**Product**
A joint actuator for robots: one compact drum that holds the motor, its driver and whatever reduction it needs.

**Who needs it, and why**
University labs and small robot builders order joints from our catalogue for walking robots and light arms. They want to bolt on a joint, plug it in and control its torque.

**Performance**
- 9 N m at 390 rpm, continuous, when bolted to a metal link
- 22 N m for short peaks
- Holds 4.6 kg at 200 mm from a level axis
- Takes 1,300 N across the axis at the output face
- Turns endlessly in both directions
- Without power, 1 N m or less turns it
- Backlash: 15 arc minutes or less

**Size and mass**
- At most 110 mm across and 45 mm long
- At most 600 g

**Must fit**
- Brackets, front and back: eight M3 screws on an 85 mm circle, the two patterns in line
- Driven link: six M4 screws on a 28 mm circle, with two 3 mm dowels opposite each other on that circle, midway between screws
- Supply: 48 V DC and CAN on one XT30 (2+2) plug
- Set-up: three-pin plug of 1.25 mm pitch, beside the power plug
- A bracket screw that is too long must not reach moving parts

**Environment**
- Indoors and dry, -20 to 40 °C

**Volume and cost**
- 2,000 a year
- Parts and labour: 250 euros or less

**Our shop and suppliers**
We are a small drive maker with CNC machines, a winding bench and an assembly room. Outside firms do castings, sheet metal, mouldings, stampings, forgings, gears, sintered parts, printed parts, heat treatment, plating and circuit boards.

# The design

**What the joint has to carry**

Holding 4.6 kg at 200 mm takes 4.6 × 9.81 × 0.2 = 9 N m, the same as the continuous torque. The short peak is 22 N m. The link also pushes across the axis with 1,300 N at the output face, which I take as height zero. The hardest limits are the length of 45 mm and the 1 N m that must turn the joint without power.

**How much reduction**

A direct drive has no backlash and turns freely. But a drum of 110 mm leaves room for an air gap about 93 mm across and a stack of about 25 mm. Scaled from the motor below, that gives 2.55 × (93/81)² × 2.5 = 8.4 N m at peak, far from 22.

A 50:1 strain-wave gear removes the backlash. At 390 rpm, though, its motor would turn at 19,500 rpm, and the rotor's drag would reach the output fifty times over. It would also strain the cost aim.

One planetary stage of 9:1 lies between them. The motor turns at 3,510 rpm and, at 96 % efficiency, gives 22 / (9 × 0.96) = 2.55 N m at peak.

**Gears inside the motor**

Placed in line, winding and rotor would add up to 17.8 mm to a length of 38.5 mm, and only 6.5 mm is free. So the gears sit inside the stator's 66.6 mm bore.

The rotor runs outside the stator. Gap, magnets, yoke and running room take 3.3 mm beyond the stator. An inner rotor would have the stator's 7.2 mm of teeth and back iron outside it, and so about a tenth less lever in the same drum. The price is that the winding's heat must leave through the stator seat and the housing floor.

**Motor for 48 V**

There are 36 slots and 42 magnets round a stator 81 mm across and 10 mm deep, with a gap of 0.4 mm. At 3,510 rpm the field alternates at 21 × 58.5 = 1.2 kHz, so the sheets are only 0.2 mm thick. They are stamped, since 100,000 are needed a year.

Each tooth has 12 turns of 0.65 mm wire, with twelve coils in series on each side of a delta. I estimate 94 rpm per volt and 0.088 N m/A. Rated speed under load then takes about 40 V, rated torque about 12 A and the peak about 30 A.

The yoke is mild steel, 1.4 mm thick, pressed on an aluminium disc with 0.08 mm of grip. Tolerances can take 0.035 mm of that. Cooling by 40 °C to -20 °C takes 84.2 × 11.7e-6 × 40 = 0.039 mm, which leaves 0.006 mm. The flattening of the turned surfaces in pressing can use that up, and then retaining compound alone holds the yoke. Its strength in the cold has to be worked out before release.

**Teeth and backlash**

Sun, planets and ring have 12, 42 and 96 teeth of module 0.5, which gives 1 + 96/12 = 9. Three planets on a radius of 13.5 mm share the peak: 22 / (0.0135 × 3) = 543 N on each pin and 272 N in each mesh.

Sun and planets are case-hardened 16MnCr5, hobbed. The cost aim keeps their flanks unground; only the planets' bores and thrust faces and the sun's nose and shank are ground. The ring is broached in tempered 42CrMo4.

The thinned teeth give (0.024 + 0.047) / 2 = 0.036 mm of play at 13.5 mm, or 9 arc minutes. The needles add about two, and I allow 12 in all. To hold this, the stator seat centres the ring gear directly on the main bearing, and the dowel lies in a radial slot so that it only clocks the seat.

**Two bearings for the link, two for the rotor**

A single ball bearing behind the front face would let the link tilt within its play. I use two, with centres 14.4 mm apart. The load acts 7.5 mm in front of the first, so the rear one carries 1,300 × 7.5 / 14.4 = 680 N and the front one 1,980 N. Their static ratings are 1,600 and 4,000 N.

The 7075 carrier cage joins the output flange to the rear bearing and holds the far ends of the planet pins, which are bought needle rollers.

The rotor runs in two small bearings, one in the cage and one in the flange, so the link's load does not pass through them. A wave washer takes up their play.

**Shells that keep screws and grit out**

Housing, rear plate and driver cover are turned and milled from 6061. Castings would still need nearly every seat, pilot and thread cut, which leaves little saving at 2,000 a year.

The M3 holes have 4 mm of thread and end 0.6 mm short of the inside, front and back. Pockets between the screws take out weight.

Stator seat, ring gear and gear cover form a closed grease case, clamped by eight M2.5 screws from the front. At peak the ring gear reacts 22 × 8/9 = 19.6 N m, or 724 N at the screws' circle. At 0.8 N m each screw clamps with about 1,600 N, and friction at 0.15 holds 1,900 N.

**Driver, leads and heat**

A round board lies behind the rotor. Its encoder chip reads a magnet in the rotor's hub across 1.2 mm. Six MOSFETs press through a soft pad against the aluminium cover.

The winding stands still, so no cable crosses a moving joint. Three phase leads and two thermistor wires pass under the rotor and up the housing wall. A moulded duct keeps them off the rotor, and its head is a plug for the board.

The winding has about 0.15 ohm between leads, which equals a star of 0.075 a phase. At rated load it loses about 1.5 × 0.075 × 12² × 1.35 = 22 W when hot. With iron and gears I expect 45 W, which the customer's metal link must carry away. A thermistor lets the driver fold the current back from 100 °C.

**Putting it together, and opening it again**

The main bearing goes into the housing, then the wound stator, ring gear, output flange, planets, cage and gear cover. The magnets pull hard as the rotor goes in. A rod through the nose bearing lets it down, and the housing leaves it only 0.3 mm at the side, less than the air gap, so it cannot strike the stator. Duct, rear plate, board and cover follow.

Six screws open the cover, and the board then unscrews and unplugs. The rotor is harder to reach: its nose screw lies behind a pressed plug.

**Check against the brief**

- 9 N m at 390 rpm, and 4.6 kg at 200 mm: to be tested on a metal link. In still air the drum alone cannot hold this.
- 22 N m peak: to be tested. The sun's flanks see an estimated 1,590 MPa, so peaks must stay short.
- 1,300 N: the bearings carry it with a factor of 2.0 or more; threads and thin walls are to be tested.
- Endless turning: met.
- Turning without power: about 0.5 N m expected once the driver has freed the phases, to be tested.
- Backlash: about 12 arc minutes expected, to be tested. Unground flanks leave little margin.
- Size: met, 98 mm across and 38.5 mm long.
- Mass: specified at 490 g. The pieces may add up to about 540 g, still under 600; to be weighed.
- Brackets and link: met, with eight M3 on 85 mm at the same angles front and back, and six M4 on 28 mm. A 3 mm hole and a slot of that width take the dowels, opposite each other and midway between screws.
- Plugs: the sockets match them; whether both go in side by side is to be tested, as the sockets stand about 1 mm apart.
- Overlong bracket screws: met by the blind holes, at the price of only 4 mm of thread.
- 48 V: rated speed fits by estimate, to be tested.
- -20 to 40 °C: not shown. The yoke's grip can vanish at the cold end, where the compound must be proved to hold it; the whole is to be tested.
- Indoors and dry: met. The socket window is open, so the joint suits nothing wetter.
- Cost: not costed, so the 250 euros are not shown. Parts and labour must be priced for 2,000 a year before release. The single stage, unground flanks and bought pins serve it.

One more trade-off and one open hazard remain. The encoder sits on the rotor, so its reading repeats every 40° of output and the robot must find its position at start. There is no brake, so a raised arm sinks when the power goes. With 9 N m against about 0.5 N m of drag, it comes down fast enough to hit or trap someone. Before release the driver must still be made to short the three phases on stored charge when the supply fails, in pulses that keep the current within the 30 A peak, and to free them once the arm is down, so that 1 N m still turns the joint. A loaded arm has to be let down safely this way first, with the supply cut at rest and at full speed, to show that the charge lasts all the way down. Letting a loaded arm down safely is therefore missed so far. Still to be worked out are the circuit that shorts the phases and frees them again, the length of its pulses, and a store of charge that fits on the board and lasts all the way down. The model does not have these yet.

design.py (build123d, millimetres) builds the pieces and their assembly, and ends with product, the parts list, where each made piece names the folder of its shop programs. Its other words: bodies: what moves as one, the first standing still; joins: how the copies of a body hold; joints: a tree, each at 0 in the pose drawn; flexible: thin and springy; couples: gears, screws, belts and cables; cables: drawn only; order: each copy with the way it comes from, and how far; show: about six seconds of the product at work; stands: false if it is held, hung or bolted down; mounted: what a wall, door or bench holds; part_of: the larger machine; in_place: wound, tied or threaded where it sits; yearly: how many are made in a year; spec: the ratings, loads, sizes and flows of such a product; drives: what moves each axis; tools: tool points with their payload; tolerances: datums, sizes and fits that matter, by piece. Part 1 of 2:

FILE: design.py
"""Joint actuator AK80-9: an outer-rotor motor, a 9:1 planetary stage in the stator's bore, an encoder and a driver in one drum.

The axis is z, the face of the output flange is z = 0, and the socket window looks toward -y. Angles run from +x toward +y.
The pieces that lie once on the axis keep these heights; those that repeat are built on z = 0.
"""
from math import acos, cos, degrees, hypot, pi, radians, sin, tan

from build123d import *


# Outside
DRUM_D, BOSS_D, FLANGE_D, COVER_D = 98, 47, 37, 71
BOSS_Z, FRONT_Z, SEAM_Z, REAR_Z, TOP_Z = 1, 3, 26, 27.5, 38.5
SEAM_GAP = 0.1  # both seams stay open, so that the screws clamp on land and columns
EDGE, LEAD_IN, BREAK = 0.5, 0.3, 0.2  # chamfers: outer edges, mouths of fits, other edges
MOUNT_PCD, MOUNT_COUNT, MOUNT_ANGLE = 85, 8, 12.5  # mounting faces: 8 x M3 on 85
MOUNT_TAP, MOUNT_DRILL, SKIN = 4, 4.8, 0.6  # the M3 holes are blind, so that neither a long screw nor grit reaches the rotor
MOUNT_STEP = 360 / MOUNT_COUNT
RIM_PCD, RIM_SPREAD = 92, 4  # a pair of countersunk M2 beside each rear mounting hole
RING_PCD = 54  # 8 x M2.5 from the front, through stator seat and ring gear into the gear cover
SIDE_ANGLE, SIDE_SPREAD, SIDE_Z = 215, 7, 16  # 2 x M3 in the drum's wall for a cable clamp, shut by flush set screws
SIDE_TAP, SIDE_DRILL = 3.8, 4.6  # depths
OUTPUT_PCD, OUTPUT_COUNT = 28, 6  # output face: 6 x M4 on 28, a dowel hole and a slot
CARRIER_ANGLE = 35  # of the dowel hole and the first planet
DOWEL_D, DOWEL_SLOT = 3, 5
RECESS_D, RECESS_Z, PLUG_D = 18, 1, 15
NOTCH_PCD, NOTCH_W, NOTCH_Z, NOTCH_ROUND, NOTCH_BREAK, NOTCH_ANGLES = 63, 5, 35.7, 0.6, 0.25, (0, 60, 120, 180, 230, 310)
WINDOW_W, FLAT_Y, LID_Z = 25, -33.7, 37.4

# Screws: pitch, tap drill and clearance hole by the thread's diameter
PITCH = {2: 0.4, 2.5: 0.45, 3: 0.5, 4: 0.7}
TAP_DRILL = {2: 1.6, 2.5: 2.05, 3: 2.5, 4: 3.3}
CLEARANCE = {2: 2.2, 2.5: 2.7}
SINK_D, SINK_DROP = 4.7, 0.1  # countersink of the rim screws, and how far their heads lie under the face
CBORE_D = 5  # for the heads of M2.5 cap screws
REAM_STOCK, REAM_RUN = 0.2, 0.6  # a reamed hole is drilled so much smaller and deeper
SLIP, SNUG = 0.04, 0.02  # on the diameter: play of a pilot, and of one that centres gears or bearings
TIGHT, WARM_GRIP = 0.01, 0.025  # grip on a bearing ring; an N7 seat for the large outer rings, from which warm aluminium grows away

# Bearings: bore, outside, width. The carrier runs in the first two, 14.4 apart; the rotor runs inside the carrier and takes none of the link's load
MAIN_BEARING = (35, 47, 7)  # 6807, 4.0 kN static; clamped on both rings
TAIL_BEARING = (35, 44, 5)  # 6707, 1.6 kN static; the carrier slides in it
ROTOR_BEARING = (12, 18, 4)  # 6701
NOSE_BEARING = (4, 9, 4)  # 684
NEEDLE_CAGE, NEEDLE_PLAY = (4, 7, 7), 0.005  # K4x7x7, on a pin of 4 -0.002/-0.004 in a bore so much over 7
THRUST_WASHER = (4, 10, 0.3)
MAIN_Z, TAIL_Z, ROTOR_BEARING_Z, NOSE_Z = 4, 19.4, 20.4, 6.8  # front faces
MAIN_TOP, TAIL_TOP, NOSE_TOP = MAIN_Z + MAIN_BEARING[2], TAIL_Z + TAIL_BEARING[2], NOSE_Z + NOSE_BEARING[2]
SHIM_T, NIP = 0.2, 0.02  # a shim behind each ring of the main bearing, picked in steps of 0.02 to stand so much proud
OUTER_SHIM, INNER_SHIM = (43.5, 46.9), (35, 38)
CLAMP_Z = MAIN_TOP + SHIM_T - NIP
WAVE_T = 0.5  # room of the wave washer, which draws the rotor back against its nose screw
WAVE_Z = ROTOR_BEARING_Z - WAVE_T
WAVE_ID, WAVE_OD, WAVE_SHEET, WAVES, WAVE_FREE = 15, 17.7, 0.2, 3, 1

# Housing
FLOOR_Z, WEB_Z, UNDERCUT_Z, LAND_Z = 9.8, 4.8, 13.6, 22.1  # top of the hub, bottom of the pockets, top of the wall's groove, seat of the rear plate
PAD_Z = FRONT_Z + MOUNT_DRILL + SKIN  # top of the pads over the front mounting holes
CHAMBER_D, REGISTER_D = 87.6, 95.6  # the chamber leaves the rotor less room than the air gap, and so guides it past the stator
SPIGOT_D = REGISTER_D - 2 * SLIP  # H8/f7
LIP_D, LIP_RELIEF_D = 37.6, 44  # the lip bears on the main bearing's outer ring only
HUB_D, PAD_D, UNDERCUT_D = 60.6, 80.4, 95  # the floor is pocketed between the first two
SCALLOP_D, SCALLOP_W, SCALLOP_ARC = 95.4, 8.4, 22  # pockets in the wall between the screws
HUB_SCALLOP_D, HUB_SCALLOP_ARC = 67.6, 16  # and in the hub
SCALLOP_ANGLES = [MOUNT_ANGLE + MOUNT_STEP * (k + 0.5) for k in range(MOUNT_COUNT)]
WALL_ANGLES = [a for a in SCALLOP_ANGLES if a != SIDE_ANGLE]  # the wall stays whole at the two side holes
PEG_D, PEG_L, PEG_Z, PEG_ANGLE = 2.5, 12, 6.8, 35  # dowel that clocks stator seat, ring gear and gear cover
PEG_SLOT = 2.7  # the stator seat takes it in a radial slot, so that the main bearing alone centres the seat
HUB_ANGLES = [a for a in SCALLOP_ANGLES if a != PEG_ANGLE]
RING_HEAD_Z = 5.6  # under the heads of the front screws
RIM_TAP, RIM_DRILL = 5.4, 6.1  # depths

# Rear plate and cover
PILOT_D, PILOT_ID, PILOT_Z = 68, 55, 29  # ring that centres the cover
PILOT_FIT_D = PILOT_D - 2 * SLIP
DISH_D, DISH_Z, DISH_TOP, EYE_D = 52, 27.2, 28.2, 11  # the plate's middle rises over the rotor's; the encoder looks through its eye
PLATE_SCALLOP_D, PLATE_SCALLOP_Z, PAD_BEVEL = 93.8, 26.4, 0.8
RECESS_PCD, RECESS_W, RECESS_ANGLES = 68.4, 12.4, (76, 102)  # room of the lead duct
POST_PCD, POST_D, POST_ANGLES = 61.6, 5, (30, 150, 243, 297)  # posts under the board
COLUMN_D, COLUMN_BLEND = 7.2, 2.5  # columns under the cover's notches

# Board and what stands on it
BOARD_Z, BOARD_T, BOARD_D, TONGUE_W, SOCKET_Y = 30.3, 1.6, 67, 24, -33.5
BOARD_TOP = BOARD_Z + BOARD_T
BOARD_NOTCH_D = 8.8  # round the cover's columns
POWER_X, POWER_W, POWER_H, POWER_L = 4, 13.8, 5.2, 9  # AMASS XT30PW (2+2)
POWER_PIN_X, CAN_PIN_X, CAN_PITCH = (-0.15, 4.85), 8.6, 2
POWER_LEG_Y, CAN_LEG_Y, POWER_LEG_D, CAN_LEG_D = -20.4, (-22.4, -20.4), 1.6, 0.64
POWER_HOLE_D, CAN_HOLE_D = 1.9, 1.1
ANCHOR_SPREAD, ANCHOR_Y, ANCHOR_SIZE, ANCHOR_HOLE_D = 7.2, POWER_LEG_Y - 10, (0.4, 0.7), 1  # the socket's two soldered anchor legs
ANCHOR_SPOTS = [(POWER_X + side * ANCHOR_SPREAD, ANCHOR_Y) for side in (-1, 1)]
UART_X, UART_W, UART_H, UART_L, UART_PITCH = -7.8, 7, 4.25, 4.1, 1.25  # JST GH, three pins
PHASE_X = (12, 0, -12)  # the three half bridges
FET_SIZE, FET_Y, FET_SPREAD = (5, 6, 1), 14.5, 3  # a pair at each phase
FET_SPOTS = [(x + side * FET_SPREAD, FET_Y) for x in PHASE_X for side in (-1, 1)]
PAD_SIZE, PAD_ROUND, PAD_SQUEEZE = (35, 6, 1.5), 1.6, 0.4  # soft thermal pad; the heights under it stray by 0.25
PAD_PLAY, SINK_RIM, SINK_RIM_H = 0.1, 0.7, 0.4  # it lies in a tray of the cover's heat sink, whose rim keeps clear of the bus capacitors
FET_TOP = BOARD_TOP + FET_SIZE[2]
SINK_Z = FET_TOP + PAD_SIZE[2] - PAD_SQUEEZE
ENCODER_SIZE = (4.4, 5, 1.1)  # TSSOP-14

# Gears: 1 + 96 / 12 = 9. The sun's flanks bear 1020 MPa at rated torque and 1590 at the peak
MODULE, PRESSURE_ANGLE, SHIFT = 0.5, 20, 0.5  # the sun is shifted out, planets and ring in
SUN_TEETH, PLANET_TEETH, RING_TEETH, PLANETS = 12, 42, 96, 3
THINNING, RING_THINNING = 0.012, 0.035  # of each tooth, the ring's more for the play of its pilots: 12 arc minutes of backlash at the output
SUN_CASE, PLANET_CASE = 0.2 * MODULE, 0.18  # depth of the hard skin; a planet's ground bore is the needles' race
RATIO = 1 + RING_TEETH / SUN_TEETH
ORBIT_R = MODULE * (SUN_TEETH + PLANET_TEETH) / 2
SUN_TIP_D, PLANET_TIP_D = 7.3, MODULE * (PLANET_TEETH + 2 - 2 * SHIFT)
RING_BLANK_D, RING_TIP_D, RING_ROOT_D = 46.3, 46.7, 48.8
PLANET_ANGLES = [CARRIER_ANGLE + k * 360 / PLANETS for k in range(PLANETS)]
RING_GAP_ANGLE = MOUNT_ANGLE + 180 / RING_TEETH
PLANET_FACE, PLANET_HUB_D, PLANET_HOLE_D, PLANET_HOLE_PCD, PLANET_HOLES = 6, 9.5, 3.3, 13, 8
PLANET_BORE_D, PLANET_HUB_L = NEEDLE_CAGE[1] + NEEDLE_PLAY, (NEEDLE_CAGE[2] - PLANET_FACE) / 2
PLANET_PLAY = 0.1  # along the pin
RING_Z, RING_T, RING_D, RING_RIM_D, EAR_W, EAR_BLEND = 12.5, 5, 59, 52, 5.4, 2.5
RING_TOP = RING_Z + RING_T
SUN_Z, SUN_NECK_D, NOSE_GAP = 12.2, 5.2, 0.1  # the nose ends inside its bearing, so that its screw clamps the ring
NOSE_TAP_Z, NOSE_DRILL_Z = 11.2, 11.9  # M2 for that screw, and before it for the rod that guides the rotor in
SHANK_D, SHANK_GRIP, SHANK_Z = 5, 0.02, 22.2  # the sun's ground shank centres it in the rotor hub
KNURL_D, KNURL_TOP = 4.6, 25.2  # its hardened straight knurl, 4.8 over the tips, cuts into the hub and carries the torque

# Gear case: stator seat, ring gear and gear cover, shut by the sealed bearings
GEAR_ROOM_D, GEAR_ROOM_Z, GEAR_ROOM_TOP = 49.8, 12, 18.9
SEAT_LIP_D, SEAT_STEP_Z, SEAT_BORE_D = 43, 13.7, 64
SKIRT_ID, SKIRT_D, SKIRT_Z = 64.6, 68.2, 7.4  # shoulder under the stack
EAR_TOP, TAIL_BOSS_D, TAIL_LIP_D, TAIL_LIP_Z = 21.7, 46.4, 41.4, 25

# Carrier
JOURNAL_Z, CAGE_PILOT_D, FLANGE_TOP = 10, 32.6, 11.6
PIN_D, PIN_L, PIN_Z, PIN_STOP_Z = 4, 15.8, 6.6, 22.6  # a step in the cage keeps the pins from walking out
PIN_PLAY = 0.07  # the pilot alone centres the cage; retaining compound fills this round the pins
OUTPUT_TAP_Z, OUTPUT_DRILL_Z, DOWEL_Z = 8, 9.2, 2.5
PLUG_T, PLUG_GRIP, PLUG_WAY_D, NOSE_LIP_D = 1.5, 0.06, 13.6, 7.7
PLANET_Z = FLANGE_TOP + THRUST_WASHER[2] + PLANET_PLAY / 2
CAGE_Z = FLANGE_TOP + 2 * THRUST_WASHER[2] + NEEDLE_CAGE[2] + PLANET_PLAY  # underside of the cage's plate
CAGE_D, CAGE_LIP_D, TAIL_FLOAT = 37.4, 15.6, 0.3
FOOT_D, FOOT_Z = 34.8, 10.2  # the cage's feet reach into the main bearing, round the flange's pilot
CAGE_SCREW_PCD, CAGE_HEAD_Z, CAGE_TAP_Z, CAGE_DRILL_Z = 28, 21.8, 5.1, 4.4
BAY_D, LEG_ID = 22.4, 21  # room of each planet, inside of the legs between them
LEG_ANGLES = [a + 180 / PLANETS for a in PLANET_ANGLES]

# Motor: 36 slots, 42 poles, 12 turns of 0.65 wire a tooth in two layers, twelve coils a phase, in delta
SLOTS, POLES = 36, 42
STATOR_D, STATOR_ID, SLOT_ROOT_D, SHOE_R, SHOE_TIP_R, TOOTH_W, SLOT_MOUTH = 81, 66.6, 69.2, 39.5, 40, 2.2, 1.8
SHEET_T, SHEETS, STACK_Z = 0.2, 50, 9  # thin sheet for 1.2 kHz
STACK = SHEET_T * SHEETS
STACK_TOP = STACK_Z + STACK
KEY_D, KEY_DEPTH, KEY_PLAY, KEY_ANGLE = 5, 0.5, 0.2, 80  # round key of the laminations in the seat
COAT_T, COAT_ID = 0.2, 68.4  # epoxy between steel and wire, in the slots and on both ends; bore, shoulder and rim are masked
COIL_R, COIL_T = SLOT_ROOT_D / 2 + COAT_T, 1.4
COIL_L = SHOE_R - COAT_T - COIL_R
LINKS_D, LINKS_W, LINKS_H = 72.6, 2.6, 1.8  # bundle of the wires from coil to coil
BEAD_D, BEAD_L, BEAD_R, BEAD_ANGLE = 1.25, 3, 38.3, 95  # thermistor
AIR_GAP, MAGNET_T, MAGNET_W, GLUE_GAP = 0.4, 1.2, 5, 0.02
YOKE_ID = STATOR_D + 2 * (AIR_GAP + MAGNET_T)
YOKE_D, YOKE_TOP, YOKE_GRIP = 87, 20.8, 0.08  # the yoke is pressed on the disc's rim, up to its lip, and stays tight in the cold
RIM_ID, RIM_ROUND, RIM_LIP_D, RIM_LIP_Z = 82.2, 4, 86.4, 21.5
FINGER_Z, FINGER_PLAY = 17.5, 0.1  # the rim ends in fingers that space the magnets
DISC_Z, DISC_TOP, DISC_D, DISC_BEVEL_D = 22.2, 23.4, 78, 81.8  # the disc's flat ring, bevelled under the rear mounting holes
DOME_ID, DOME_D, DOME_Z, DOME_TOP = 47.6, 50, 25.5, 26.7  # its middle rises over the gear cover
HUB_Z, JOURNAL_D, COLLAR_D, TARGET_BOSS_D, HUB_TOP = 19.4, ROTOR_BEARING[0] + TIGHT, 13.6, 9, 28
SPOKES, SPOKE_W, SPOKE_ID, SPOKE_OD, SPOKE_BLEND = 6, 6, 53, 73.4, 3.5
DOME_WEB_D, DOME_WEB_Z = 34, 24.9  # the dome is thicker round the hub, so that the magnets' pull can't tilt the rim
DOME_HOLE_D, DOME_HOLE_PCD = 7, 31  # a pronged anvil backs the carrier through these while the plug is pressed
TARGET_D, TARGET_T = 6, 2.5  # encoder magnet

# Leads, and the duct that keeps them off the rotor; its head is their plug, keyed by the pins' sizes and spacing
LEAD_D, SENSOR_LEAD_D, LEAD_BEND, LEAD_PLAY = 1.6, 0.6, 5, 0.1
LEAD_LOW_Z, LEAD_WALL_R, LEAD_HIGH_Z = 6.1, 46.2, 25.6
PHASE_ANGLES, SENSOR_ANGLES = (73, 79.5, 86), (89, 90.3)  # where they rise in the wall
DUCT_WALL, DUCT_ROUND, DUCT_DRAFT, DUCT_R, DUCT_TOP = 0.8, 0.3, 0.6, 46.6, 26.3
DUCT_FOOT_Z, BED_Z = LEAD_LOW_Z + LEAD_BEND, LEAD_HIGH_Z - LEAD_D / 2 - LEAD_PLAY
DUCT_ANGLES, DUCT_KNEE_R, DUCT_FLARE_ANGLE = (69.5, 92.5), 40.8, 110  # its two sides, and where one flares toward the head
HEAD_R, HEAD_W, HEAD_TOP, HEAD_PLAY = 30.8, 4.4, 28, 0.3
PHASE_PIN_ANGLES, SENSOR_PIN_ANGLES, DUCT_SCREW_ANGLE = (73, 81.5, 90), (96, 100.7), 107.5
PHASE_CONTACT, SENSOR_CONTACT = (2, 2.6, 1.7), (0.8, 1.5, 1)  # pin; its base, and its socket outside; slot of its lead
CONTACT_PLAY, CONTACT_SPRING, SOCKET_Z, SOCKET_L = 0.1, 0.03, 29.3, 6
DUCT_SCREW_D, DUCT_PILOT_D, DUCT_PILOT_Z = 2.4, 1.75, 24.7  # holes in board and head for the screw that draws the plug home


def polar(r, angle):
    return r * cos(radians(angle)), r * sin(radians(angle))


def on_circle(d, angles):
    return [polar(d / 2, a) for a in angles]


def around(count, first=0):
    return [first + k * 360 / count for k in range(count)]


MOUNT_SPOTS = on_circle(MOUNT_PCD, around(MOUNT_COUNT, MOUNT_ANGLE))
RING_SPOTS = on_circle(RING_PCD, around(MOUNT_COUNT, MOUNT_ANGLE))
RIM_SPOTS = on_circle(RIM_PCD, [a + side * RIM_SPREAD for a in around(MOUNT_COUNT, MOUNT_ANGLE) for side in (-1, 1)])
OUTPUT_SPOTS = on_circle(OUTPUT_PCD, around(OUTPUT_COUNT, CARRIER_ANGLE + 180 / OUTPUT_COUNT))
PIN_SPOTS = on_circle(2 * ORBIT_R, PLANET_ANGLES)
LEG_SPOTS = on_circle(CAGE_SCREW_PCD, LEG_ANGLES)
NOTCH_SPOTS = on_circle(NOTCH_PCD, NOTCH_ANGLES)
POST_SPOTS = on_circle(POST_PCD, POST_ANGLES)
PEG_SPOT = polar(RING_PCD / 2, PEG_ANGLE)
KEY_SPOT = polar((STATOR_ID + KEY_D) / 2 - KEY_DEPTH, KEY_ANGLE)
PHASE_SPOTS, SENSOR_SPOTS = on_circle(2 * HEAD_R, PHASE_PIN_ANGLES), on_circle(2 * HEAD_R, SENSOR_PIN_ANGLES)
DUCT_SCREW_SPOT = polar(HEAD_R, DUCT_SCREW_ANGLE)
CONTACTS = {PHASE_CONTACT: PHASE_SPOTS, SENSOR_CONTACT: SENSOR_SPOTS}
SIDE_ANGLES = (SIDE_ANGLE - SIDE_SPREAD, SIDE_ANGLE + SIDE_SPREAD)
UP = (Align.CENTER, Align.CENTER, Align.MIN)

# Half sections of the turned pieces: corners as (diameter, z) or (diameter, z, chamfer)
MAIN_SEAT_D, TAIL_SEAT_D = MAIN_BEARING[1] - WARM_GRIP, TAIL_BEARING[1] - WARM_GRIP
HOUSING = [(LIP_D, BOSS_Z, BREAK), (BOSS_D, BOSS_Z, EDGE), (BOSS_D, FRONT_Z), (DRUM_D, FRONT_Z, EDGE), (DRUM_D, SEAM_Z - SEAM_GAP),
           (REGISTER_D, SEAM_Z - SEAM_GAP, LEAD_IN), (REGISTER_D, LAND_Z), (CHAMBER_D, LAND_Z, LEAD_IN), (CHAMBER_D, UNDERCUT_Z),
           (UNDERCUT_D, UNDERCUT_Z), (UNDERCUT_D, FLOOR_Z), (MAIN_SEAT_D, FLOOR_Z, LEAD_IN), (MAIN_SEAT_D, MAIN_Z), (LIP_RELIEF_D, MAIN_Z),
           (LIP_RELIEF_D - 2 * BREAK, MAIN_Z - BREAK), (LIP_D, MAIN_Z - BREAK)]
REAR_PLATE = [(PAD_D, LAND_Z, PAD_BEVEL), (SPIGOT_D, LAND_Z, LEAD_IN), (SPIGOT_D, SEAM_Z), (DRUM_D, SEAM_Z), (DRUM_D, REAR_Z, EDGE),
              (PILOT_FIT_D, REAR_Z), (PILOT_FIT_D, PILOT_Z - LEAD_IN), (PILOT_FIT_D - 2 * LEAD_IN, PILOT_Z), (PILOT_FIT_D - 2 * LEAD_IN, BOARD_Z),
              (PILOT_ID, BOARD_Z), (PILOT_ID, DISH_TOP), (EYE_D, DISH_TOP), (EYE_D, DISH_Z), (DISH_D, DISH_Z), (DISH_D, SEAM_Z), (PAD_D, SEAM_Z)]
COVER = [(0, PILOT_Z), (PILOT_D, PILOT_Z), (PILOT_D, REAR_Z + SEAM_GAP, LEAD_IN), (COVER_D, REAR_Z + SEAM_GAP), (COVER_D, TOP_Z, EDGE), (0, TOP_Z)]
SEAT = [(SEAT_LIP_D, CLAMP_Z), (MAIN_BEARING[1] + SNUG, CLAMP_Z), (MAIN_BEARING[1] + SNUG, FLOOR_Z, LEAD_IN), (SKIRT_ID, FLOOR_Z), (SKIRT_ID, SKIRT_Z),
        (SKIRT_D, SKIRT_Z), (SKIRT_D, STACK_Z), (STATOR_ID - SLIP, STACK_Z), (STATOR_ID - SLIP, STACK_TOP + LEAD_IN, LEAD_IN),
        (SEAT_BORE_D, STACK_TOP + LEAD_IN, LEAD_IN), (SEAT_BORE_D, SEAT_STEP_Z), (RING_D, SEAT_STEP_Z, BREAK), (RING_D, RING_Z),
        (GEAR_ROOM_D, RING_Z), (GEAR_ROOM_D, GEAR_ROOM_Z), (SEAT_LIP_D, GEAR_ROOM_Z)]
RING = [(RING_BLANK_D, RING_Z), (RING_D - SNUG, RING_Z, LEAD_IN), (RING_D - SNUG, RING_TOP, BREAK), (RING_BLANK_D, RING_TOP)]
GEAR_COVER = [(GEAR_ROOM_D, RING_TOP), (SEAT_BORE_D - SNUG, RING_TOP, LEAD_IN), (SEAT_BORE_D - SNUG, EAR_TOP, BREAK), (TAIL_BOSS_D, EAR_TOP),
              (TAIL_BOSS_D, TAIL_LIP_Z, BREAK), (TAIL_LIP_D, TAIL_LIP_Z), (TAIL_LIP_D, TAIL_TOP), (TAIL_SEAT_D, TAIL_TOP),
              (TAIL_SEAT_D, GEAR_ROOM_TOP, LEAD_IN), (GEAR_ROOM_D, GEAR_ROOM_TOP)]
FLANGE = [(RECESS_D, 0, EDGE), (FLANGE_D, 0, EDGE), (FLANGE_D, MAIN_Z), (MAIN_BEARING[0] + TIGHT, MAIN_Z), (MAIN_BEARING[0] + TIGHT, JOURNAL_Z, LEAD_IN),
          (CAGE_PILOT_D - SNUG, JOURNAL_Z), (CAGE_PILOT_D - SNUG, FLANGE_TOP, BREAK), (NOSE_LIP_D, FLANGE_TOP), (NOSE_LIP_D, NOSE_TOP),
          (NOSE_BEARING[1] - TIGHT, NOSE_TOP), (NOSE_BEARING[1] - TIGHT, NOSE_Z, LEAD_IN), (PLUG_WAY_D, NOSE_Z), (PLUG_WAY_D, RECESS_Z + PLUG_T),
          (PLUG_D, RECESS_Z + PLUG_T), (PLUG_D, RECESS_Z, BREAK), (RECESS_D, RECESS_Z)]
PLUG = [(0, RECESS_Z), (PLUG_D + PLUG_GRIP, RECESS_Z), (PLUG_D + PLUG_GRIP, RECESS_Z + PLUG_T, LEAD_IN), (0, RECESS_Z + PLUG_T)]
CAGE = [(CAGE_PILOT_D, FOOT_Z, LEAD_IN), (FOOT_D, FOOT_Z, BREAK), (FOOT_D, CLAMP_Z), (CAGE_D, CLAMP_Z), (CAGE_D, TAIL_Z - TAIL_FLOAT),
        (TAIL_BEARING[0] - TIGHT, TAIL_Z - TAIL_FLOAT), (TAIL_BEARING[0] - TIGHT, TAIL_TOP, LEAD_IN), (ROTOR_BEARING[1] + TIGHT, TAIL_TOP, LEAD_IN),
        (ROTOR_BEARING[1] + TIGHT, WAVE_Z), (CAGE_LIP_D, WAVE_Z), (CAGE_LIP_D, CAGE_Z), (LEG_ID, CAGE_Z), (LEG_ID, FLANGE_TOP), (CAGE_PILOT_D, FLANGE_TOP)]
ROTOR_DISC = [(SHANK_D, HUB_Z, LEAD_IN), (JOURNAL_D, HUB_Z, LEAD_IN), (JOURNAL_D, ROTOR_BEARING_Z + ROTOR_BEARING[2]), (COLLAR_D, ROTOR_BEARING_Z + ROTOR_BEARING[2]),
              (COLLAR_D, DOME_WEB_Z), (DOME_WEB_D, DOME_WEB_Z), (DOME_WEB_D, DOME_Z),
              (DOME_ID, DOME_Z), (DOME_ID, DISC_Z), (RIM_ID, DISC_Z, RIM_ROUND), (RIM_ID, FINGER_Z), (YOKE_ID + YOKE_GRIP, FINGER_Z, LEAD_IN),
              (YOKE_ID + YOKE_GRIP, YOKE_TOP), (RIM_LIP_D, YOKE_TOP), (RIM_LIP_D, RIM_LIP_Z), (DISC_BEVEL_D, RIM_LIP_Z), (DISC_D, DISC_TOP), (DOME_D, DISC_TOP),
              (DOME_D, DOME_TOP, LEAD_IN), (TARGET_BOSS_D, DOME_TOP), (TARGET_BOSS_D, HUB_TOP, BREAK), (TARGET_D + SLIP, HUB_TOP, BREAK),
              (TARGET_D + SLIP, HUB_TOP - TARGET_T), (KNURL_D, HUB_TOP - TARGET_T), (KNURL_D, SHANK_Z + BREAK), (SHANK_D, SHANK_Z + BREAK)]
YOKE = [(YOKE_ID, STACK_Z), (YOKE_D, STACK_Z, LEAD_IN), (YOKE_D, YOKE_TOP, BREAK), (YOKE_ID, YOKE_TOP, BREAK)]
SUN = [(0, NOSE_Z + NOSE_GAP), (NOSE_BEARING[0] - TIGHT, NOSE_Z + NOSE_GAP, LEAD_IN), (NOSE_BEARING[0] - TIGHT, NOSE_TOP), (SUN_NECK_D, NOSE_TOP), (SUN_NECK_D, SUN_Z),
       (SUN_TIP_D, SUN_Z, LEAD_IN), (SUN_TIP_D, HUB_Z), (SHANK_D + SHANK_GRIP, HUB_Z), (SHANK_D + SHANK_GRIP, SHANK_Z), (KNURL_D, SHANK_Z),
       (KNURL_D, KNURL_TOP, LEAD_IN), (0, KNURL_TOP)]
PLANET = [(PLANET_BORE_D, 0, BREAK), (PLANET_HUB_D, 0), (PLANET_HUB_D, PLANET_HUB_L), (PLANET_TIP_D, PLANET_HUB_L, BREAK),
          (PLANET_TIP_D, PLANET_HUB_L + PLANET_FACE, BREAK), (PLANET_HUB_D, PLANET_HUB_L + PLANET_FACE), (PLANET_HUB_D, NEEDLE_CAGE[2]),
          (PLANET_BORE_D, NEEDLE_CAGE[2], BREAK)]


def chamfered(corners):
    """The (radius, z) points of a half section, with its chamfers cut."""
    points = []
    for k, (d, z, *cut) in enumerate(corners):
        for other in (corners[k - 1], corners[(k + 1) % len(corners)]) if cut else ():
            share = cut[0] / hypot((other[0] - d) / 2, other[1] - z)
            points.append((d / 2 + share * (other[0] - d) / 2, z + share * (other[1] - z)))
        if not cut:
            points.append((d / 2, z))
    return points


def half_section(corners):
    with BuildSketch(Plane.XZ) as section:
        Polygon(*chamfered(corners), align=None)
    return section.sketch


def lifted(sketch, z):
    return Plane.XY.offset(z) * sketch


def corners_at(sketch, *diameters):
    return [v for v in sketch.vertices() if any(abs(2 * hypot(v.X, v.Y) - d) < 0.01 for d in diameters)]


def flank(teeth, shift, inner_d, outer_d, thinning):
    """One involute flank from inner_d to outer_d: (radius, angle from the tooth's middle)."""
    involute = lambda angle: tan(angle) - angle
    pressure = radians(PRESSURE_ANGLE)
    base_r = MODULE * teeth / 2 * cos(pressure)
    half = (pi / 2 + 2 * shift * tan(pressure) - thinning / MODULE) / teeth + involute(pressure)
    start = max(base_r, inner_d / 2)
    radii = [start + (outer_d / 2 - start) * (k / 4) ** 1.5 for k in range(5)]
    return [(r, degrees(half - involute(acos(min(1, base_r / r))))) for r in radii]


def gear_outline(teeth, shift, inner_d, outer_d, thinning, first=0):
    """An involute wheel with the middle of a tooth at the angle first."""
    side = flank(teeth, shift, inner_d, outer_d, thinning)
    (foot_r, foot), (tip_r, tip), step = side[0], side[-1], 360 / teeth
    with BuildSketch() as outline:
        with BuildLine():
            for a in around(teeth, first):
                for way in (-1, 1):
                    Spline(*[polar(r, a + way * half) for r, half in side])
                ThreePointArc(polar(tip_r, a - tip), polar(tip_r, a), polar(tip_r, a + tip))
                ThreePointArc(polar(foot_r, a + foot), polar(inner_d / 2, a + step / 2), polar(foot_r, a + step - foot))
        make_face()
    return outline.sketch


def arc_slot(pcd, first, last, width):
    with BuildSketch() as slot:
        SlotArc(Edge.make_three_point_arc(*on_circle(pcd, (first, (first + last) / 2, last))), width)
    return slot.sketch


def scallops(outer_d, arc, angles):
    """Curved pockets between the screws."""
    return [arc_slot(outer_d - SCALLOP_W, a - arc / 2, a + arc / 2, SCALLOP_W) for a in angles]


def floor_pocket():
    """A ring-shaped pocket that reaches out into the wall and in into the hub."""
    with BuildSketch() as pocket:
        Circle(PAD_D / 2)
        Circle(HUB_D / 2, mode=Mode.SUBTRACT)
        add(scallops(SCALLOP_D, SCALLOP_ARC, WALL_ANGLES) + scallops(HUB_SCALLOP_D, HUB_SCALLOP_ARC, HUB_ANGLES))
    return pocket.sketch


def side_plane(angle):
    return Plane((*polar(DRUM_D / 2, angle), SIDE_Z), z_dir=(*polar(1, angle), 0))


def make_housing():
    with BuildPart() as housing:
        revolve(half_section(HOUSING), Axis.Z)
        extrude(lifted(floor_pocket(), WEB_Z), LAND_Z - WEB_Z, mode=Mode.SUBTRACT)
        with BuildSketch(Plane.XY.offset(PAD_Z)):
            Circle(CHAMBER_D / 2)
            Circle(HUB_SCALLOP_D / 2, mode=Mode.SUBTRACT)
        extrude(amount=FLOOR_Z - PAD_Z, mode=Mode.SUBTRACT)
        with Locations(Plane.XY.offset(FRONT_Z).rotated((180, 0, 0))):
            with Locations(*[(x, -y) for x, y in MOUNT_SPOTS]):
                CounterSinkHole(3 / 2, 3 / 2 + BREAK, MOUNT_TAP, 90)
                Hole(TAP_DRILL[3] / 2, MOUNT_DRILL)
            with Locations(*[(x, -y) for x, y in RING_SPOTS]):
                CounterSinkHole(CBORE_D / 2, CBORE_D / 2 + BREAK, RING_HEAD_Z - FRONT_Z, 118)
                Hole(CLEARANCE[2.5] / 2, FLOOR_Z - FRONT_Z)
        with Locations(*[(*spot, LAND_Z) for spot in RIM_SPOTS]):
            CounterBoreHole(TAP_DRILL[2] / 2, 2 / 2, RIM_TAP, RIM_DRILL)
        with Locations((*PEG_SPOT, FLOOR_Z)):
            Hole((PEG_D - 2 * TIGHT) / 2, FLOOR_Z - PEG_Z)
            Hole((PEG_D - REAM_STOCK) / 2, FLOOR_Z - PEG_Z + REAM_RUN)
        with Locations(*map(side_plane, SIDE_ANGLES)):
            CounterSinkHole(3 / 2, 3 / 2 + BREAK, SIDE_TAP, 90)
            Hole(TAP_DRILL[3] / 2, SIDE_DRILL)
    return housing.part


def duct_recess():
    return arc_slot(RECESS_PCD, *RECESS_ANGLES, RECESS_W)


def head_outline(more=0):
    return arc_slot(2 * HEAD_R, PHASE_PIN_ANGLES[0], DUCT_SCREW_ANGLE, HEAD_W + more)


def make_rear_plate():
    with BuildPart() as plate:
        revolve(half_section(REAR_PLATE), Axis.Z)
        with BuildSketch(Plane.XY.offset(LAND_Z)):
            add([*scallops(PLATE_SCALLOP_D, SCALLOP_ARC, SCALLOP_ANGLES), duct_recess()])
        extrude(amount=PLATE_SCALLOP_Z - LAND_Z, mode=Mode.SUBTRACT)
        with BuildSketch(Plane.XY.offset(PILOT_Z)):  # the ring is cut down, but for the board's posts
            Circle(COVER_D / 2)
            with Locations(*POST_SPOTS):
                Circle(POST_D / 2, mode=Mode.SUBTRACT)
        extrude(amount=BOARD_Z - PILOT_Z, mode=Mode.SUBTRACT)
        extrude(lifted(head_outline(HEAD_PLAY), SEAM_Z), PILOT_Z - SEAM_Z, mode=Mode.SUBTRACT)
        with Locations(Plane.XY.offset(REAR_Z)):
            with Locations(*RIM_SPOTS):
                CounterSinkHole(CLEARANCE[2] / 2, SINK_D / 2, counter_sink_angle=90)
            with Locations(*MOUNT_SPOTS):
                CounterBoreHole(TAP_DRILL[3] / 2, 3 / 2, MOUNT_TAP, MOUNT_DRILL)
            with Locations(*NOTCH_SPOTS):
                Hole(2.5 / 2)
            with Locations(*POST_SPOTS):
                Hole(2 / 2)
    return plate.part


def duct_section(bed_r, outer_r, top):
    """What lies outside a bed that rises beside the rotor and bends in over it."""
    bend_r, bend_z = LEAD_WALL_R - LEAD_BEND, LEAD_HIGH_Z - LEAD_BEND
    lean = lambda height: height * tan(radians(DUCT_DRAFT))
    with BuildSketch(Plane.XZ) as section:
        with BuildLine():
            Polyline((bend_r + bed_r, bend_z), (bend_r + bed_r + lean(bend_z - DUCT_FOOT_Z), DUCT_FOOT_Z), (outer_r + lean(top - DUCT_FOOT_Z), DUCT_FOOT_Z),
                     (outer_r, top), (HEAD_R, top), (HEAD_R, bend_z + bed_r), (bend_r, bend_z + bed_r))
            CenterArc((bend_r, bend_z), bed_r, 0, 90)
        make_face()
    return section.sketch


def duct_plan(inset=0):
    first, last = DUCT_ANGLES
    with BuildSketch(Plane.XY.offset(DUCT_TOP)) as plan:
        Polygon(polar(DISH_D / 2, first), polar(DRUM_D, first), polar(DRUM_D, last), polar(DUCT_KNEE_R, last), polar(HEAD_R + HEAD_W / 2, DUCT_FLARE_ANGLE),
                polar(DISH_D / 2, DUCT_FLARE_ANGLE), align=None)
        if inset:
            offset(amount=-inset, kind=Kind.INTERSECTION)
    return plan.sketch


def duct_solid(bed_r, outer_r, inset):
    with BuildPart() as solid:
        revolve(duct_section(bed_r, outer_r, DUCT_TOP), Axis.Z, 180)
        extrude(duct_plan(inset), DUCT_FOOT_Z - DUCT_TOP, taper=DUCT_DRAFT, mode=Mode.INTERSECT)
    return solid.part


def duct_trough():
    """The leads' room: the housing's wall and the rear plate shut it."""
    with BuildPart() as trough:
        add(duct_solid(BED_Z - LEAD_HIGH_Z + LEAD_BEND, DRUM_D / 2, DUCT_WALL))
        on_bed = lambda p: DUCT_FOOT_Z + EDGE < p.Z < BED_Z + EDGE and HEAD_R + EDGE < hypot(p.X, p.Y) < LEAD_WALL_R
        fillet([edge for edge in trough.edges().filter_by(GeomType.CIRCLE, reverse=True) if on_bed(edge @ 0.5)], DUCT_ROUND)
    return trough.part


def make_lead_duct():
    with BuildPart() as duct:
        add(duct_solid(BED_Z - LEAD_HIGH_Z + LEAD_BEND - DUCT_WALL, DUCT_R, 0))
        add(duct_trough(), mode=Mode.SUBTRACT)
        extrude(lifted(head_outline(), BED_Z - DUCT_WALL), HEAD_TOP - BED_Z + DUCT_WALL)
        with Locations((*DUCT_SCREW_SPOT, HEAD_TOP)):
            Cone(HEAD_W / 2, HEAD_W / 2 - SLIP, BOARD_Z - HEAD_TOP, align=UP)
        with Locations((*DUCT_SCREW_SPOT, BOARD_Z)):
            Hole(DUCT_PILOT_D / 2, BOARD_Z - DUCT_PILOT_Z)
        with BuildSketch(Plane.XY.offset(BED_Z)):  # a pocket for each pin, open to the trough
            for (_, base, slot), angles in ((PHASE_CONTACT, PHASE_PIN_ANGLES), (SENSOR_CONTACT, SENSOR_PIN_ANGLES)):
                with Locations(*[Location(polar(HEAD_R, a), a) for a in angles]):
                    Circle((base + CONTACT_PLAY) / 2)
                    Rectangle(HEAD_W / 2 + LEAD_PLAY, slot, align=(Align.MIN, Align.CENTER))
        extrude(amount=HEAD_TOP - BED_Z, mode=Mode.SUBTRACT)
    return duct.part


def make_contact_pin(pin, base, _):
    """Its sprung shank is drawn a little larger than the socket's bore."""
    shank, shoulder, tip = pin + CONTACT_SPRING, HEAD_TOP - BED_Z, SOCKET_Z + SOCKET_L - EDGE - BED_Z
    with BuildPart() as contact:
        revolve(half_section([(0, 0), (base, 0, BREAK), (base, shoulder), (shank, shoulder), (shank, tip, pin / 4), (0, tip)]), Axis.Z)
    return contact.part


def make_contact_socket(pin, outside, _):
    with BuildPart() as contact:
        revolve(half_section([(pin, 0, BREAK), (outside, 0), (outside, SOCKET_L), (pin, SOCKET_L)]), Axis.Z)
    return contact.part


def cover_room():
    """The cover's inside, less the screw columns."""
    with BuildSketch() as room:
        Circle(PILOT_D / 2)
        with Locations(*NOTCH_SPOTS):
            Circle(COLUMN_D / 2, mode=Mode.SUBTRACT)
        fillet(corners_at(room, PILOT_D), COLUMN_BLEND)
    return room.sketch


def pad_outline(more=0):
    with BuildSketch() as outline:
        with Locations((0, FET_Y)):
            RectangleRounded(PAD_SIZE[0] + 2 * more, PAD_SIZE[1] + 2 * more, PAD_ROUND + more)
    return outline.sketch


def notch_outline(angle):
    with BuildSketch() as notch:
        SlotCenterPoint(polar(COVER_D / 2, angle), polar(NOTCH_PCD / 2, angle), NOTCH_W)
    return notch.sketch


def cover_notches():
    """All that lies outside the notched lid."""
    with BuildSketch() as lid:
        Circle(COVER_D / 2 + SLIP)
        add([notch_outline(a) for a in NOTCH_ANGLES], mode=Mode.SUBTRACT)
        fillet(corners_at(lid, COVER_D + 2 * SLIP), NOTCH_ROUND)
    with BuildSketch() as notches:
        Circle(COVER_D / 2 + 2 * NOTCH_W)
        add(lid.sketch, mode=Mode.SUBTRACT)
    return notches.sketch


def make_driver_cover():
    with BuildPart() as cover:
        revolve(half_section(COVER), Axis.Z)
        extrude(lifted(cover_room(), PILOT_Z), LID_Z - PILOT_Z, mode=Mode.SUBTRACT)
        extrude(lifted(pad_outline(SINK_RIM), LID_Z), SINK_Z - SINK_RIM_H - LID_Z)  # heat sink of the MOSFETs
        extrude(lifted(pad_outline(PAD_PLAY), SINK_Z), -SINK_RIM_H, mode=Mode.SUBTRACT)
        with Locations((0, -COVER_D / 2, LID_Z)):  # window of the sockets
            Box(WINDOW_W, COVER_D - NOTCH_PCD + 4, LID_Z - REAR_Z, align=(Align.CENTER, Align.CENTER, Align.MAX), mode=Mode.SUBTRACT)
        with Locations((0, FLAT_Y, LID_Z)):
            Box(WINDOW_W, COVER_D - PILOT_D, TOP_Z - LID_Z, align=(Align.CENTER, Align.MAX, Align.MIN), mode=Mode.SUBTRACT)
        extrude(lifted(cover_notches(), NOTCH_Z), TOP_Z - NOTCH_Z, mode=Mode.SUBTRACT)
        for a in NOTCH_ANGLES:  # the notches' edges are broken
            extrude(lifted(notch_outline(a), TOP_Z - NOTCH_BREAK), NOTCH_BREAK, taper=-45, mode=Mode.SUBTRACT)
        with Locations(*NOTCH_SPOTS):
            Hole(CLEARANCE[2.5] / 2, TOP_Z)
    return cover.part


def peg_slot():
    with BuildSketch() as slot:
        with Locations(PEG_SPOT):
            SlotOverall(PEG_SLOT, PEG_D + 3 * TIGHT, rotation=PEG_ANGLE)
    return slot.sketch


def make_stator_seat():
    """Centres on the main bearing and clamps its outer ring; it carries the stator outside, and ring gear and gear cover inside."""
    with BuildPart() as seat:
        revolve(half_section(SEAT), Axis.Z)
        with Locations((*KEY_SPOT, STACK_Z)):
            Cylinder(KEY_D / 2, STACK + 1, align=UP, mode=Mode.SUBTRACT)
        with Locations(Plane.XY.offset(RING_Z)):
            with Locations(*RING_SPOTS):
                Hole(CLEARANCE[2.5] / 2, RING_Z - FLOOR_Z)
        extrude(lifted(peg_slot(), FLOOR_Z), RING_Z - FLOOR_Z, mode=Mode.SUBTRACT)
    return seat.part


def slot_corners():
    """Half of a winding slot beside the tooth on +x, from its root to its mouth: (x, y)."""
    half_step = radians(180 / SLOTS)
    mouth = lambda x: (x, x * tan(half_step) - SLOT_MOUTH / 2 / cos(half_step))
    return [((SLOT_ROOT_D**2 - TOOTH_W**2) ** 0.5 / 2, TOOTH_W / 2), (SHOE_R, TOOTH_W / 2), mouth(SHOE_TIP_R), mouth(STATOR_D / 2 + 1)]


def slot_outline():
    """The whole slot, about the +x axis."""
    half = [Vector(p).rotate(Axis.Z, -180 / SLOTS) for p in slot_corners()]
    return [(p.X, p.Y) for p in half] + [(p.X, -p.Y) for p in reversed(half)]


def make_lamination():
    with BuildPart() as lamination:
        with BuildSketch():
            Circle(STATOR_ID / 2)
            with Locations(KEY_SPOT):
                Circle((KEY_D - KEY_PLAY) / 2, mode=Mode.SUBTRACT)
        bore = extrude(amount=SHEET_T, mode=Mode.PRIVATE)
        with BuildSketch():
            Circle(STATOR_D / 2)
            with PolarLocations(0, SLOTS, 180 / SLOTS):
                Polygon(*slot_outline(), align=None, mode=Mode.SUBTRACT)
        extrude(amount=SHEET_T)
        add(bore, mode=Mode.SUBTRACT)
    return lamination.part


def make_stack_coat():
    with BuildSketch() as slot:
        Polygon(*slot_outline(), align=None)
        offset(amount=-COAT_T, kind=Kind.INTERSECTION)
    with BuildPart() as coat:
        with BuildSketch(Plane.XY.offset(STACK_Z - COAT_T)):
            Circle(STATOR_D / 2)
            Circle(COAT_ID / 2, mode=Mode.SUBTRACT)
            with PolarLocations(0, SLOTS, 180 / SLOTS):
                add(slot.sketch, mode=Mode.SUBTRACT)
        extrude(amount=STACK + 2 * COAT_T)
        with BuildSketch(Plane.XY.offset(STACK_Z)):
            Circle(STATOR_D / 2)
            with PolarLocations(0, SLOTS, 180 / SLOTS):
                Polygon(*slot_outline(), align=None, mode=Mode.SUBTRACT)
        extrude(amount=STACK, mode=Mode.SUBTRACT)
    return coat.part


def make_coil():
    """On the coated tooth at +x."""
    width, height = TOOTH_W + 2 * COAT_T, STACK + 2 * COAT_T
    with BuildPart() as coil:
        with BuildSketch(Plane.YZ.offset(COIL_R)):
            with Locations((0, STACK / 2)):
                RectangleRounded(width + 2 * COIL_T, height + 2 * COIL_T, COIL_T + COAT_T)
        extrude(amount=COIL_L)
        fillet(coil.edges().filter_by(Plane.YZ), 0.5)
        with Locations((COIL_R, 0, STACK / 2)):
            Box(3 * COIL_L, width, height, mode=Mode.SUBTRACT)
    return coil.part


def make_coil_links():
    with BuildPart() as links:
        with BuildSketch(Plane.XZ):
            with Locations((LINKS_D / 2, STACK_Z - COAT_T - COIL_T - LINKS_H / 2)):
                RectangleRounded(LINKS_W, LINKS_H, 0.4)
        revolve(axis=Axis.Z)
    return links.part


def make_thermistor():
    with BuildPart() as bead:
        Cylinder(BEAD_D / 2, BEAD_L, align=UP)
        fillet(bead.edges().filter_by(GeomType.CIRCLE), 0.4)
    return bead.part


def rotor_windows():
    with BuildSketch() as windows:
        Circle(SPOKE_OD / 2)
        Circle(SPOKE_ID / 2, mode=Mode.SUBTRACT)
        with PolarLocations(SPOKE_OD / 4, SPOKES):
            Rectangle(SPOKE_OD / 2 + 1, SPOKE_W, mode=Mode.SUBTRACT)
        fillet(windows.vertices(), SPOKE_BLEND)
    return windows.sketch


def make_rotor_disc():
    with BuildPart() as disc:
        with BuildSketch(Plane.XZ):
            Polygon(*chamfered(ROTOR_DISC), align=None)
            with Locations((RIM_ID / 2 - RIM_ROUND, DISC_Z - RIM_ROUND)):  # the corner inside the rim is hollowed to a round
                Circle(RIM_ROUND, mode=Mode.SUBTRACT)
        revolve(axis=Axis.Z)
        extrude(lifted(rotor_windows(), DISC_Z), DISC_TOP - DISC_Z, mode=Mode.SUBTRACT)
        with Locations((0, 0, DOME_TOP)), PolarLocations(DOME_HOLE_PCD / 2, SPOKES, 180 / SPOKES):
            Hole(DOME_HOLE_D / 2, DOME_TOP - DOME_WEB_Z)
        with Locations((0, 0, FINGER_Z)), PolarLocations(RIM_ID / 2, POLES):  # seats of the magnets
            Box(MAGNET_W, MAGNET_W + FINGER_PLAY, STACK_TOP - FINGER_Z, align=UP, mode=Mode.SUBTRACT)
    return disc.part


def make_rotor_yoke():
    with BuildPart() as yoke:
        revolve(half_section(YOKE), Axis.Z)
    return yoke.part


def make_magnet():
    """An arc with parallel sides, about +x."""
    with BuildPart() as magnet:
        with BuildSketch():
            Circle(YOKE_ID / 2 - GLUE_GAP)
            Circle(YOKE_ID / 2 - MAGNET_T, mode=Mode.SUBTRACT)
            Rectangle(YOKE_ID, MAGNET_W, align=(Align.MIN, Align.CENTER), mode=Mode.INTERSECT)
        extrude(amount=STACK)
    return magnet.part

def make_encoder_magnet():
    with BuildPart() as magnet:
        revolve(half_section([(0, 0), (TARGET_D, 0, 0.15), (TARGET_D, TARGET_T, 0.15), (0, TARGET_T)]), Axis.Z)
    return magnet.part


def tooth_gaps(teeth, shift, tip_d):
    """What the hob takes from a blank; a tooth stands on +x."""
    with BuildSketch() as gaps:
        Circle(tip_d / 2 + 1)
        add(gear_outline(teeth, shift, MODULE * (teeth - 2.5 + 2 * shift), tip_d + 0.04, THINNING), mode=Mode.SUBTRACT)
    return gaps.sketch


def make_sun_gear():
    with BuildPart() as sun:
        revolve(half_section(SUN), Axis.Z)
        extrude(lifted(tooth_gaps(SUN_TEETH, SHIFT, SUN_TIP_D), SUN_Z), HUB_Z - SUN_Z, mode=Mode.SUBTRACT)
        with Locations(Plane.XY.offset(NOSE_Z).rotated((180, 0, 0))):
            CounterBoreHole(TAP_DRILL[2] / 2, 2 / 2, NOSE_TAP_Z - NOSE_Z, NOSE_DRILL_Z - NOSE_Z)
    return sun.part


def make_planet_gear():
    with BuildPart() as planet:
        revolve(half_section(PLANET), Axis.Z)
        extrude(lifted(tooth_gaps(PLANET_TEETH, -SHIFT, PLANET_TIP_D), PLANET_HUB_L), PLANET_FACE, mode=Mode.SUBTRACT)
        with PolarLocations(PLANET_HOLE_PCD / 2, PLANET_HOLES):
            Hole(PLANET_HOLE_D / 2, NEEDLE_CAGE[2])
    return planet.part


def eared_outline():
    """A slim rim with an ear for each screw and one for the dowel; the ears' turned ends are the pilot."""
    with BuildSketch() as outline:
        Circle(RING_RIM_D / 2)
        with Locations(*[Location((0, 0, 0), a) for a in (*around(MOUNT_COUNT, MOUNT_ANGLE), PEG_ANGLE)]):
            Rectangle(SEAT_BORE_D / 2 + EDGE, EAR_W, align=(Align.MIN, Align.CENTER))
        fillet(corners_at(outline, RING_RIM_D), EAR_BLEND)
    return outline.sketch


def make_ring_gear():
    with BuildPart() as ring:
        revolve(half_section(RING), Axis.Z)
        extrude(lifted(eared_outline(), RING_Z), RING_T, mode=Mode.INTERSECT)
        extrude(lifted(gear_outline(RING_TEETH, -SHIFT, RING_TIP_D, RING_ROOT_D, -RING_THINNING, RING_GAP_ANGLE), RING_Z), RING_T, mode=Mode.SUBTRACT)
        with Locations(*RING_SPOTS):
            Hole(CLEARANCE[2.5] / 2, TOP_Z)
        with Locations(PEG_SPOT):
            Hole((PEG_D + 3 * TIGHT) / 2, TOP_Z)
    return ring.part


def make_gear_cover():
    """Shuts the grease in, holds the carrier's tail bearing, and is the nut of the front screws."""
    with BuildPart() as cover:
        revolve(half_section(GEAR_COVER), Axis.Z)
        extrude(lifted(eared_outline(), RING_TOP), TAIL_LIP_Z - RING_TOP, mode=Mode.INTERSECT)
        with Locations(*RING_SPOTS):
            Hole(2.5 / 2, TOP_Z)
        with Locations(PEG_SPOT):
            Hole(CLEARANCE[2.5] / 2, TOP_Z)
    return cover.part


def dowel_seats():
    """A hole and a slot for the two dowels of the driven link."""
    with BuildSketch() as seats:
        with Locations(polar(OUTPUT_PCD / 2, CARRIER_ANGLE)):
            Circle(DOWEL_D / 2)
        with Locations(polar(OUTPUT_PCD / 2, CARRIER_ANGLE + 180)):
            SlotOverall(DOWEL_SLOT, DOWEL_D, rotation=CARRIER_ANGLE)
    return seats.sketch


def make_output_flange():
    with BuildPart() as flange:
        revolve(half_section(FLANGE), Axis.Z)
        with Locations(Plane.XY.rotated((180, 0, 0))):
            with Locations(*[(x, -y) for x, y in OUTPUT_SPOTS]):
                CounterSinkHole(4 / 2, 4 / 2 + BREAK, OUTPUT_TAP_Z, 90)
                Hole(TAP_DRILL[4] / 2, OUTPUT_DRILL_Z)
        extrude(dowel_seats(), DOWEL_Z, mode=Mode.SUBTRACT)
        chamfer(flange.edges(Select.LAST).group_by(Axis.Z)[0], BREAK)
        with Locations(Plane.XY.offset(FLANGE_TOP)):
            with Locations(*PIN_SPOTS):
                CounterSinkHole((PIN_D - 3 * TIGHT) / 2, PIN_D / 2 + BREAK, FLANGE_TOP - PIN_Z, 90)
                Hole((PIN_D - REAM_STOCK) / 2, FLANGE_TOP - PIN_Z + REAM_RUN)
            with Locations(*LEG_SPOTS):
                CounterBoreHole(TAP_DRILL[2.5] / 2, 2.5 / 2, FLANGE_TOP - CAGE_TAP_Z, FLANGE_TOP - CAGE_DRILL_Z)
    return flange.part


def make_centre_plug():
    with BuildPart() as plug:
        revolve(half_section(PLUG), Axis.Z)
    return plug.part


def make_carrier_cage():
    """Three legs between the planets centre on the flange and clamp the main bearing's inner ring; the plate runs in the tail bearing."""
    with BuildPart() as cage:
        revolve(half_section(CAGE), Axis.Z)
        with Locations(*[(*spot, FOOT_Z) for spot in PIN_SPOTS]):
            Cylinder(BAY_D / 2, CAGE_Z - FOOT_Z, align=UP, mode=Mode.SUBTRACT)
        with Locations(*[(*spot, CAGE_Z) for spot in PIN_SPOTS]):
            Cylinder((PIN_D + PIN_PLAY) / 2, PIN_STOP_Z - CAGE_Z, align=UP, mode=Mode.SUBTRACT)
            Cone(PIN_D / 2 + LEAD_IN, PIN_D / 2 - LEAD_IN, 2 * LEAD_IN, align=UP, mode=Mode.SUBTRACT)
        with Locations(Plane.XY.offset(TAIL_TOP)):
            with Locations(*PIN_SPOTS):
                Hole((PIN_D - 2 * REAM_STOCK) / 2, TAIL_TOP - CAGE_Z)
            with Locations(*LEG_SPOTS):
                CounterBoreHole(CLEARANCE[2.5] / 2, CBORE_D / 2, TAIL_TOP - CAGE_HEAD_Z, TAIL_TOP - FLANGE_TOP)
    return cage.part


def board_outline():
    with BuildSketch() as outline:
        Circle(BOARD_D / 2)
        with Locations((0, SOCKET_Y)):
            Rectangle(TONGUE_W, -SOCKET_Y, align=(Align.CENTER, Align.MIN))
        with Locations(*NOTCH_SPOTS):
            Circle(BOARD_NOTCH_D / 2, mode=Mode.SUBTRACT)
        fillet([v for v in corners_at(outline, BOARD_D) if v.Y > SOCKET_Y + 1], 2)
    return outline.sketch


BOARD_HOLES = [(CLEARANCE[2], POST_SPOTS), (DUCT_SCREW_D, [DUCT_SCREW_SPOT]), (POWER_HOLE_D, [(x, POWER_LEG_Y) for x in POWER_PIN_X]),
               (CAN_HOLE_D, [(CAN_PIN_X, y) for y in CAN_LEG_Y]), (ANCHOR_HOLE_D, ANCHOR_SPOTS),
               *[(outside + CONTACT_PLAY, spots) for (_, outside, _), spots in CONTACTS.items()]]


def make_driver_board():
    with BuildPart() as board:
        extrude(board_outline(), BOARD_T)
        for d, spots in BOARD_HOLES:
            with Locations(*spots):
                Hole(d / 2, BOARD_T)
    return board.part


def make_thermal_pad():
    with BuildPart() as pad:
        extrude(pad_outline(), PAD_SIZE[2])
    return pad.part


def make_power_pin():
    """Split pin of the power socket, with its leg; z = 0 is the board's top."""
    with BuildPart() as pin:
        with Locations(Plane.XZ.offset(-SOCKET_Y - 0.6)):
            with Locations((0, POWER_H / 2)):
                Cylinder(1.15, POWER_LEG_Y - SOCKET_Y + 0.6, align=(Align.CENTER, Align.CENTER, Align.MAX))
        fillet(pin.edges().sort_by(Axis.Y)[0], 0.4)
        with Locations(*[Location((0, SOCKET_Y, POWER_H / 2), (0, a, 0)) for a in (-45, 45)]):
            Box(0.2, 10, 3, mode=Mode.SUBTRACT)
        with Locations((0, POWER_LEG_Y, -BOARD_T - 1)):
            Cylinder(POWER_LEG_D / 2, BOARD_T + 1 + POWER_H / 2, align=UP)
    return pin.part


def make_can_pin(k):
    """The lower (0) or upper (1) signal pin of the power socket."""
    z = POWER_H / 2 + (k - 0.5) * CAN_PITCH
    with BuildPart() as pin:
        with Locations((CAN_PIN_X, SOCKET_Y + 0.8, z)):
            Box(CAN_LEG_D, CAN_LEG_Y[k] - SOCKET_Y - 0.8 + CAN_LEG_D / 2, CAN_LEG_D, align=(Align.CENTER, Align.MIN, Align.CENTER))
        with Locations((CAN_PIN_X, CAN_LEG_Y[k], -BOARD_T - 1)):
            Box(CAN_LEG_D, CAN_LEG_D, BOARD_T + 1 + z, align=UP)
    return pin.part


def make_socket_anchor():
    with BuildPart() as anchor:
        with Locations((0, 0, -BOARD_T - 0.8)):
            Box(*ANCHOR_SIZE, BOARD_T + 0.8 + POWER_H / 2, align=UP)
    return anchor.part


def make_power_socket():
    """Body of the XT30PW (2+2); the bevelled end of the mouth keys the plug."""
    left, right, low, high = POWER_X - POWER_W / 2 + 0.6, POWER_PIN_X[1] + 1.9, 0.6, POWER_H - 0.6
    with BuildPart() as socket:
        with Locations((POWER_X, SOCKET_Y, POWER_H / 2)):
            Box(POWER_W, POWER_L, POWER_H, align=(Align.CENTER, Align.MIN, Align.CENTER))
            Box(POWER_W + 1.2, POWER_L / 2, 0.8, align=(Align.CENTER, Align.MIN, Align.CENTER))
        with BuildSketch(Plane.XZ.offset(-SOCKET_Y)):
            Polygon((left, low), (right - 1.2, low), (right, low + 1.2), (right, high - 1.2), (right - 1.2, high), (left, high), align=None)
            with Locations((CAN_PIN_X + 0.1, POWER_H / 2)):
                Rectangle(3.2, POWER_H - 0.8)
        extrude(amount=-7, mode=Mode.SUBTRACT)
        with Locations(*[(x, 0) for x in POWER_PIN_X]):
            add(make_power_pin(), mode=Mode.SUBTRACT)
        with Locations(*ANCHOR_SPOTS):
            add(make_socket_anchor(), mode=Mode.SUBTRACT)
        add([make_can_pin(0), make_can_pin(1)], mode=Mode.SUBTRACT)
    return socket.part


def make_uart_socket():
    with BuildPart() as socket:
        with Locations((UART_X, SOCKET_Y)):
            Box(UART_W, UART_L, UART_H, align=(Align.CENTER, Align.MIN, Align.MIN))
        with BuildSketch(Plane.XZ.offset(-SOCKET_Y)):
            with Locations((UART_X, 1.4)):
                Rectangle(5.2, 1.7)
            with Locations((UART_X, 3.1)):  # window of the plug's latch
                Rectangle(3, 1.1)
            with Locations((UART_X, 3.3)), GridLocations(5, 0, 2, 1):
                Rectangle(0.7, 0.6)
        extrude(amount=0.8 - UART_L, mode=Mode.SUBTRACT)
        with Locations((UART_X, SOCKET_Y + 0.6, 0.55)), GridLocations(UART_PITCH, 0, 3, 1):
            Box(0.25, UART_L - 1, 1, align=(Align.CENTER, Align.MIN, Align.MIN))
    return socket.part


def make_chip(size):
    with BuildPart() as chip:
        Box(*size, align=UP)
        chamfer(chip.edges().group_by(Axis.Z)[-1], 0.1)
    return chip.part


def ball_track(bore, outside, width, play=0):
    with BuildPart() as track:
        with Locations((0, 0, width / 2)):
            Torus((bore + outside) / 4, 0.29 * (outside - bore) / 2 + play)
    return track.part


def make_inner_ring(bore, outside, width):
    rim = bore + 0.27 * (outside - bore)
    with BuildPart() as ring:
        revolve(half_section([(bore, 0, BREAK), (rim, 0), (rim, width), (bore, width, BREAK)]), Axis.Z)
        add(ball_track(bore, outside, width, TIGHT), mode=Mode.SUBTRACT)
    return ring.part


def make_outer_ring(bore, outside, width):
    """With its balls and its two sunk shields as one body"""
    gap, rim = bore + 0.27 * (outside - bore) + 0.1, bore + 0.7 * (outside - bore)
    with BuildPart() as ring:
        revolve(half_section([(gap, BREAK), (rim, BREAK), (rim, 0), (outside, 0, BREAK), (outside, width, BREAK), (rim, width),
                              (rim, width - BREAK), (gap, width - BREAK)]), Axis.Z)
        add(ball_track(bore, outside, width))
    return ring.part


def make_sleeve(bore, outside, width):
    with BuildPart() as sleeve:
        Cylinder(outside / 2, width, align=UP)
        Hole(bore / 2)
    return sleeve.part
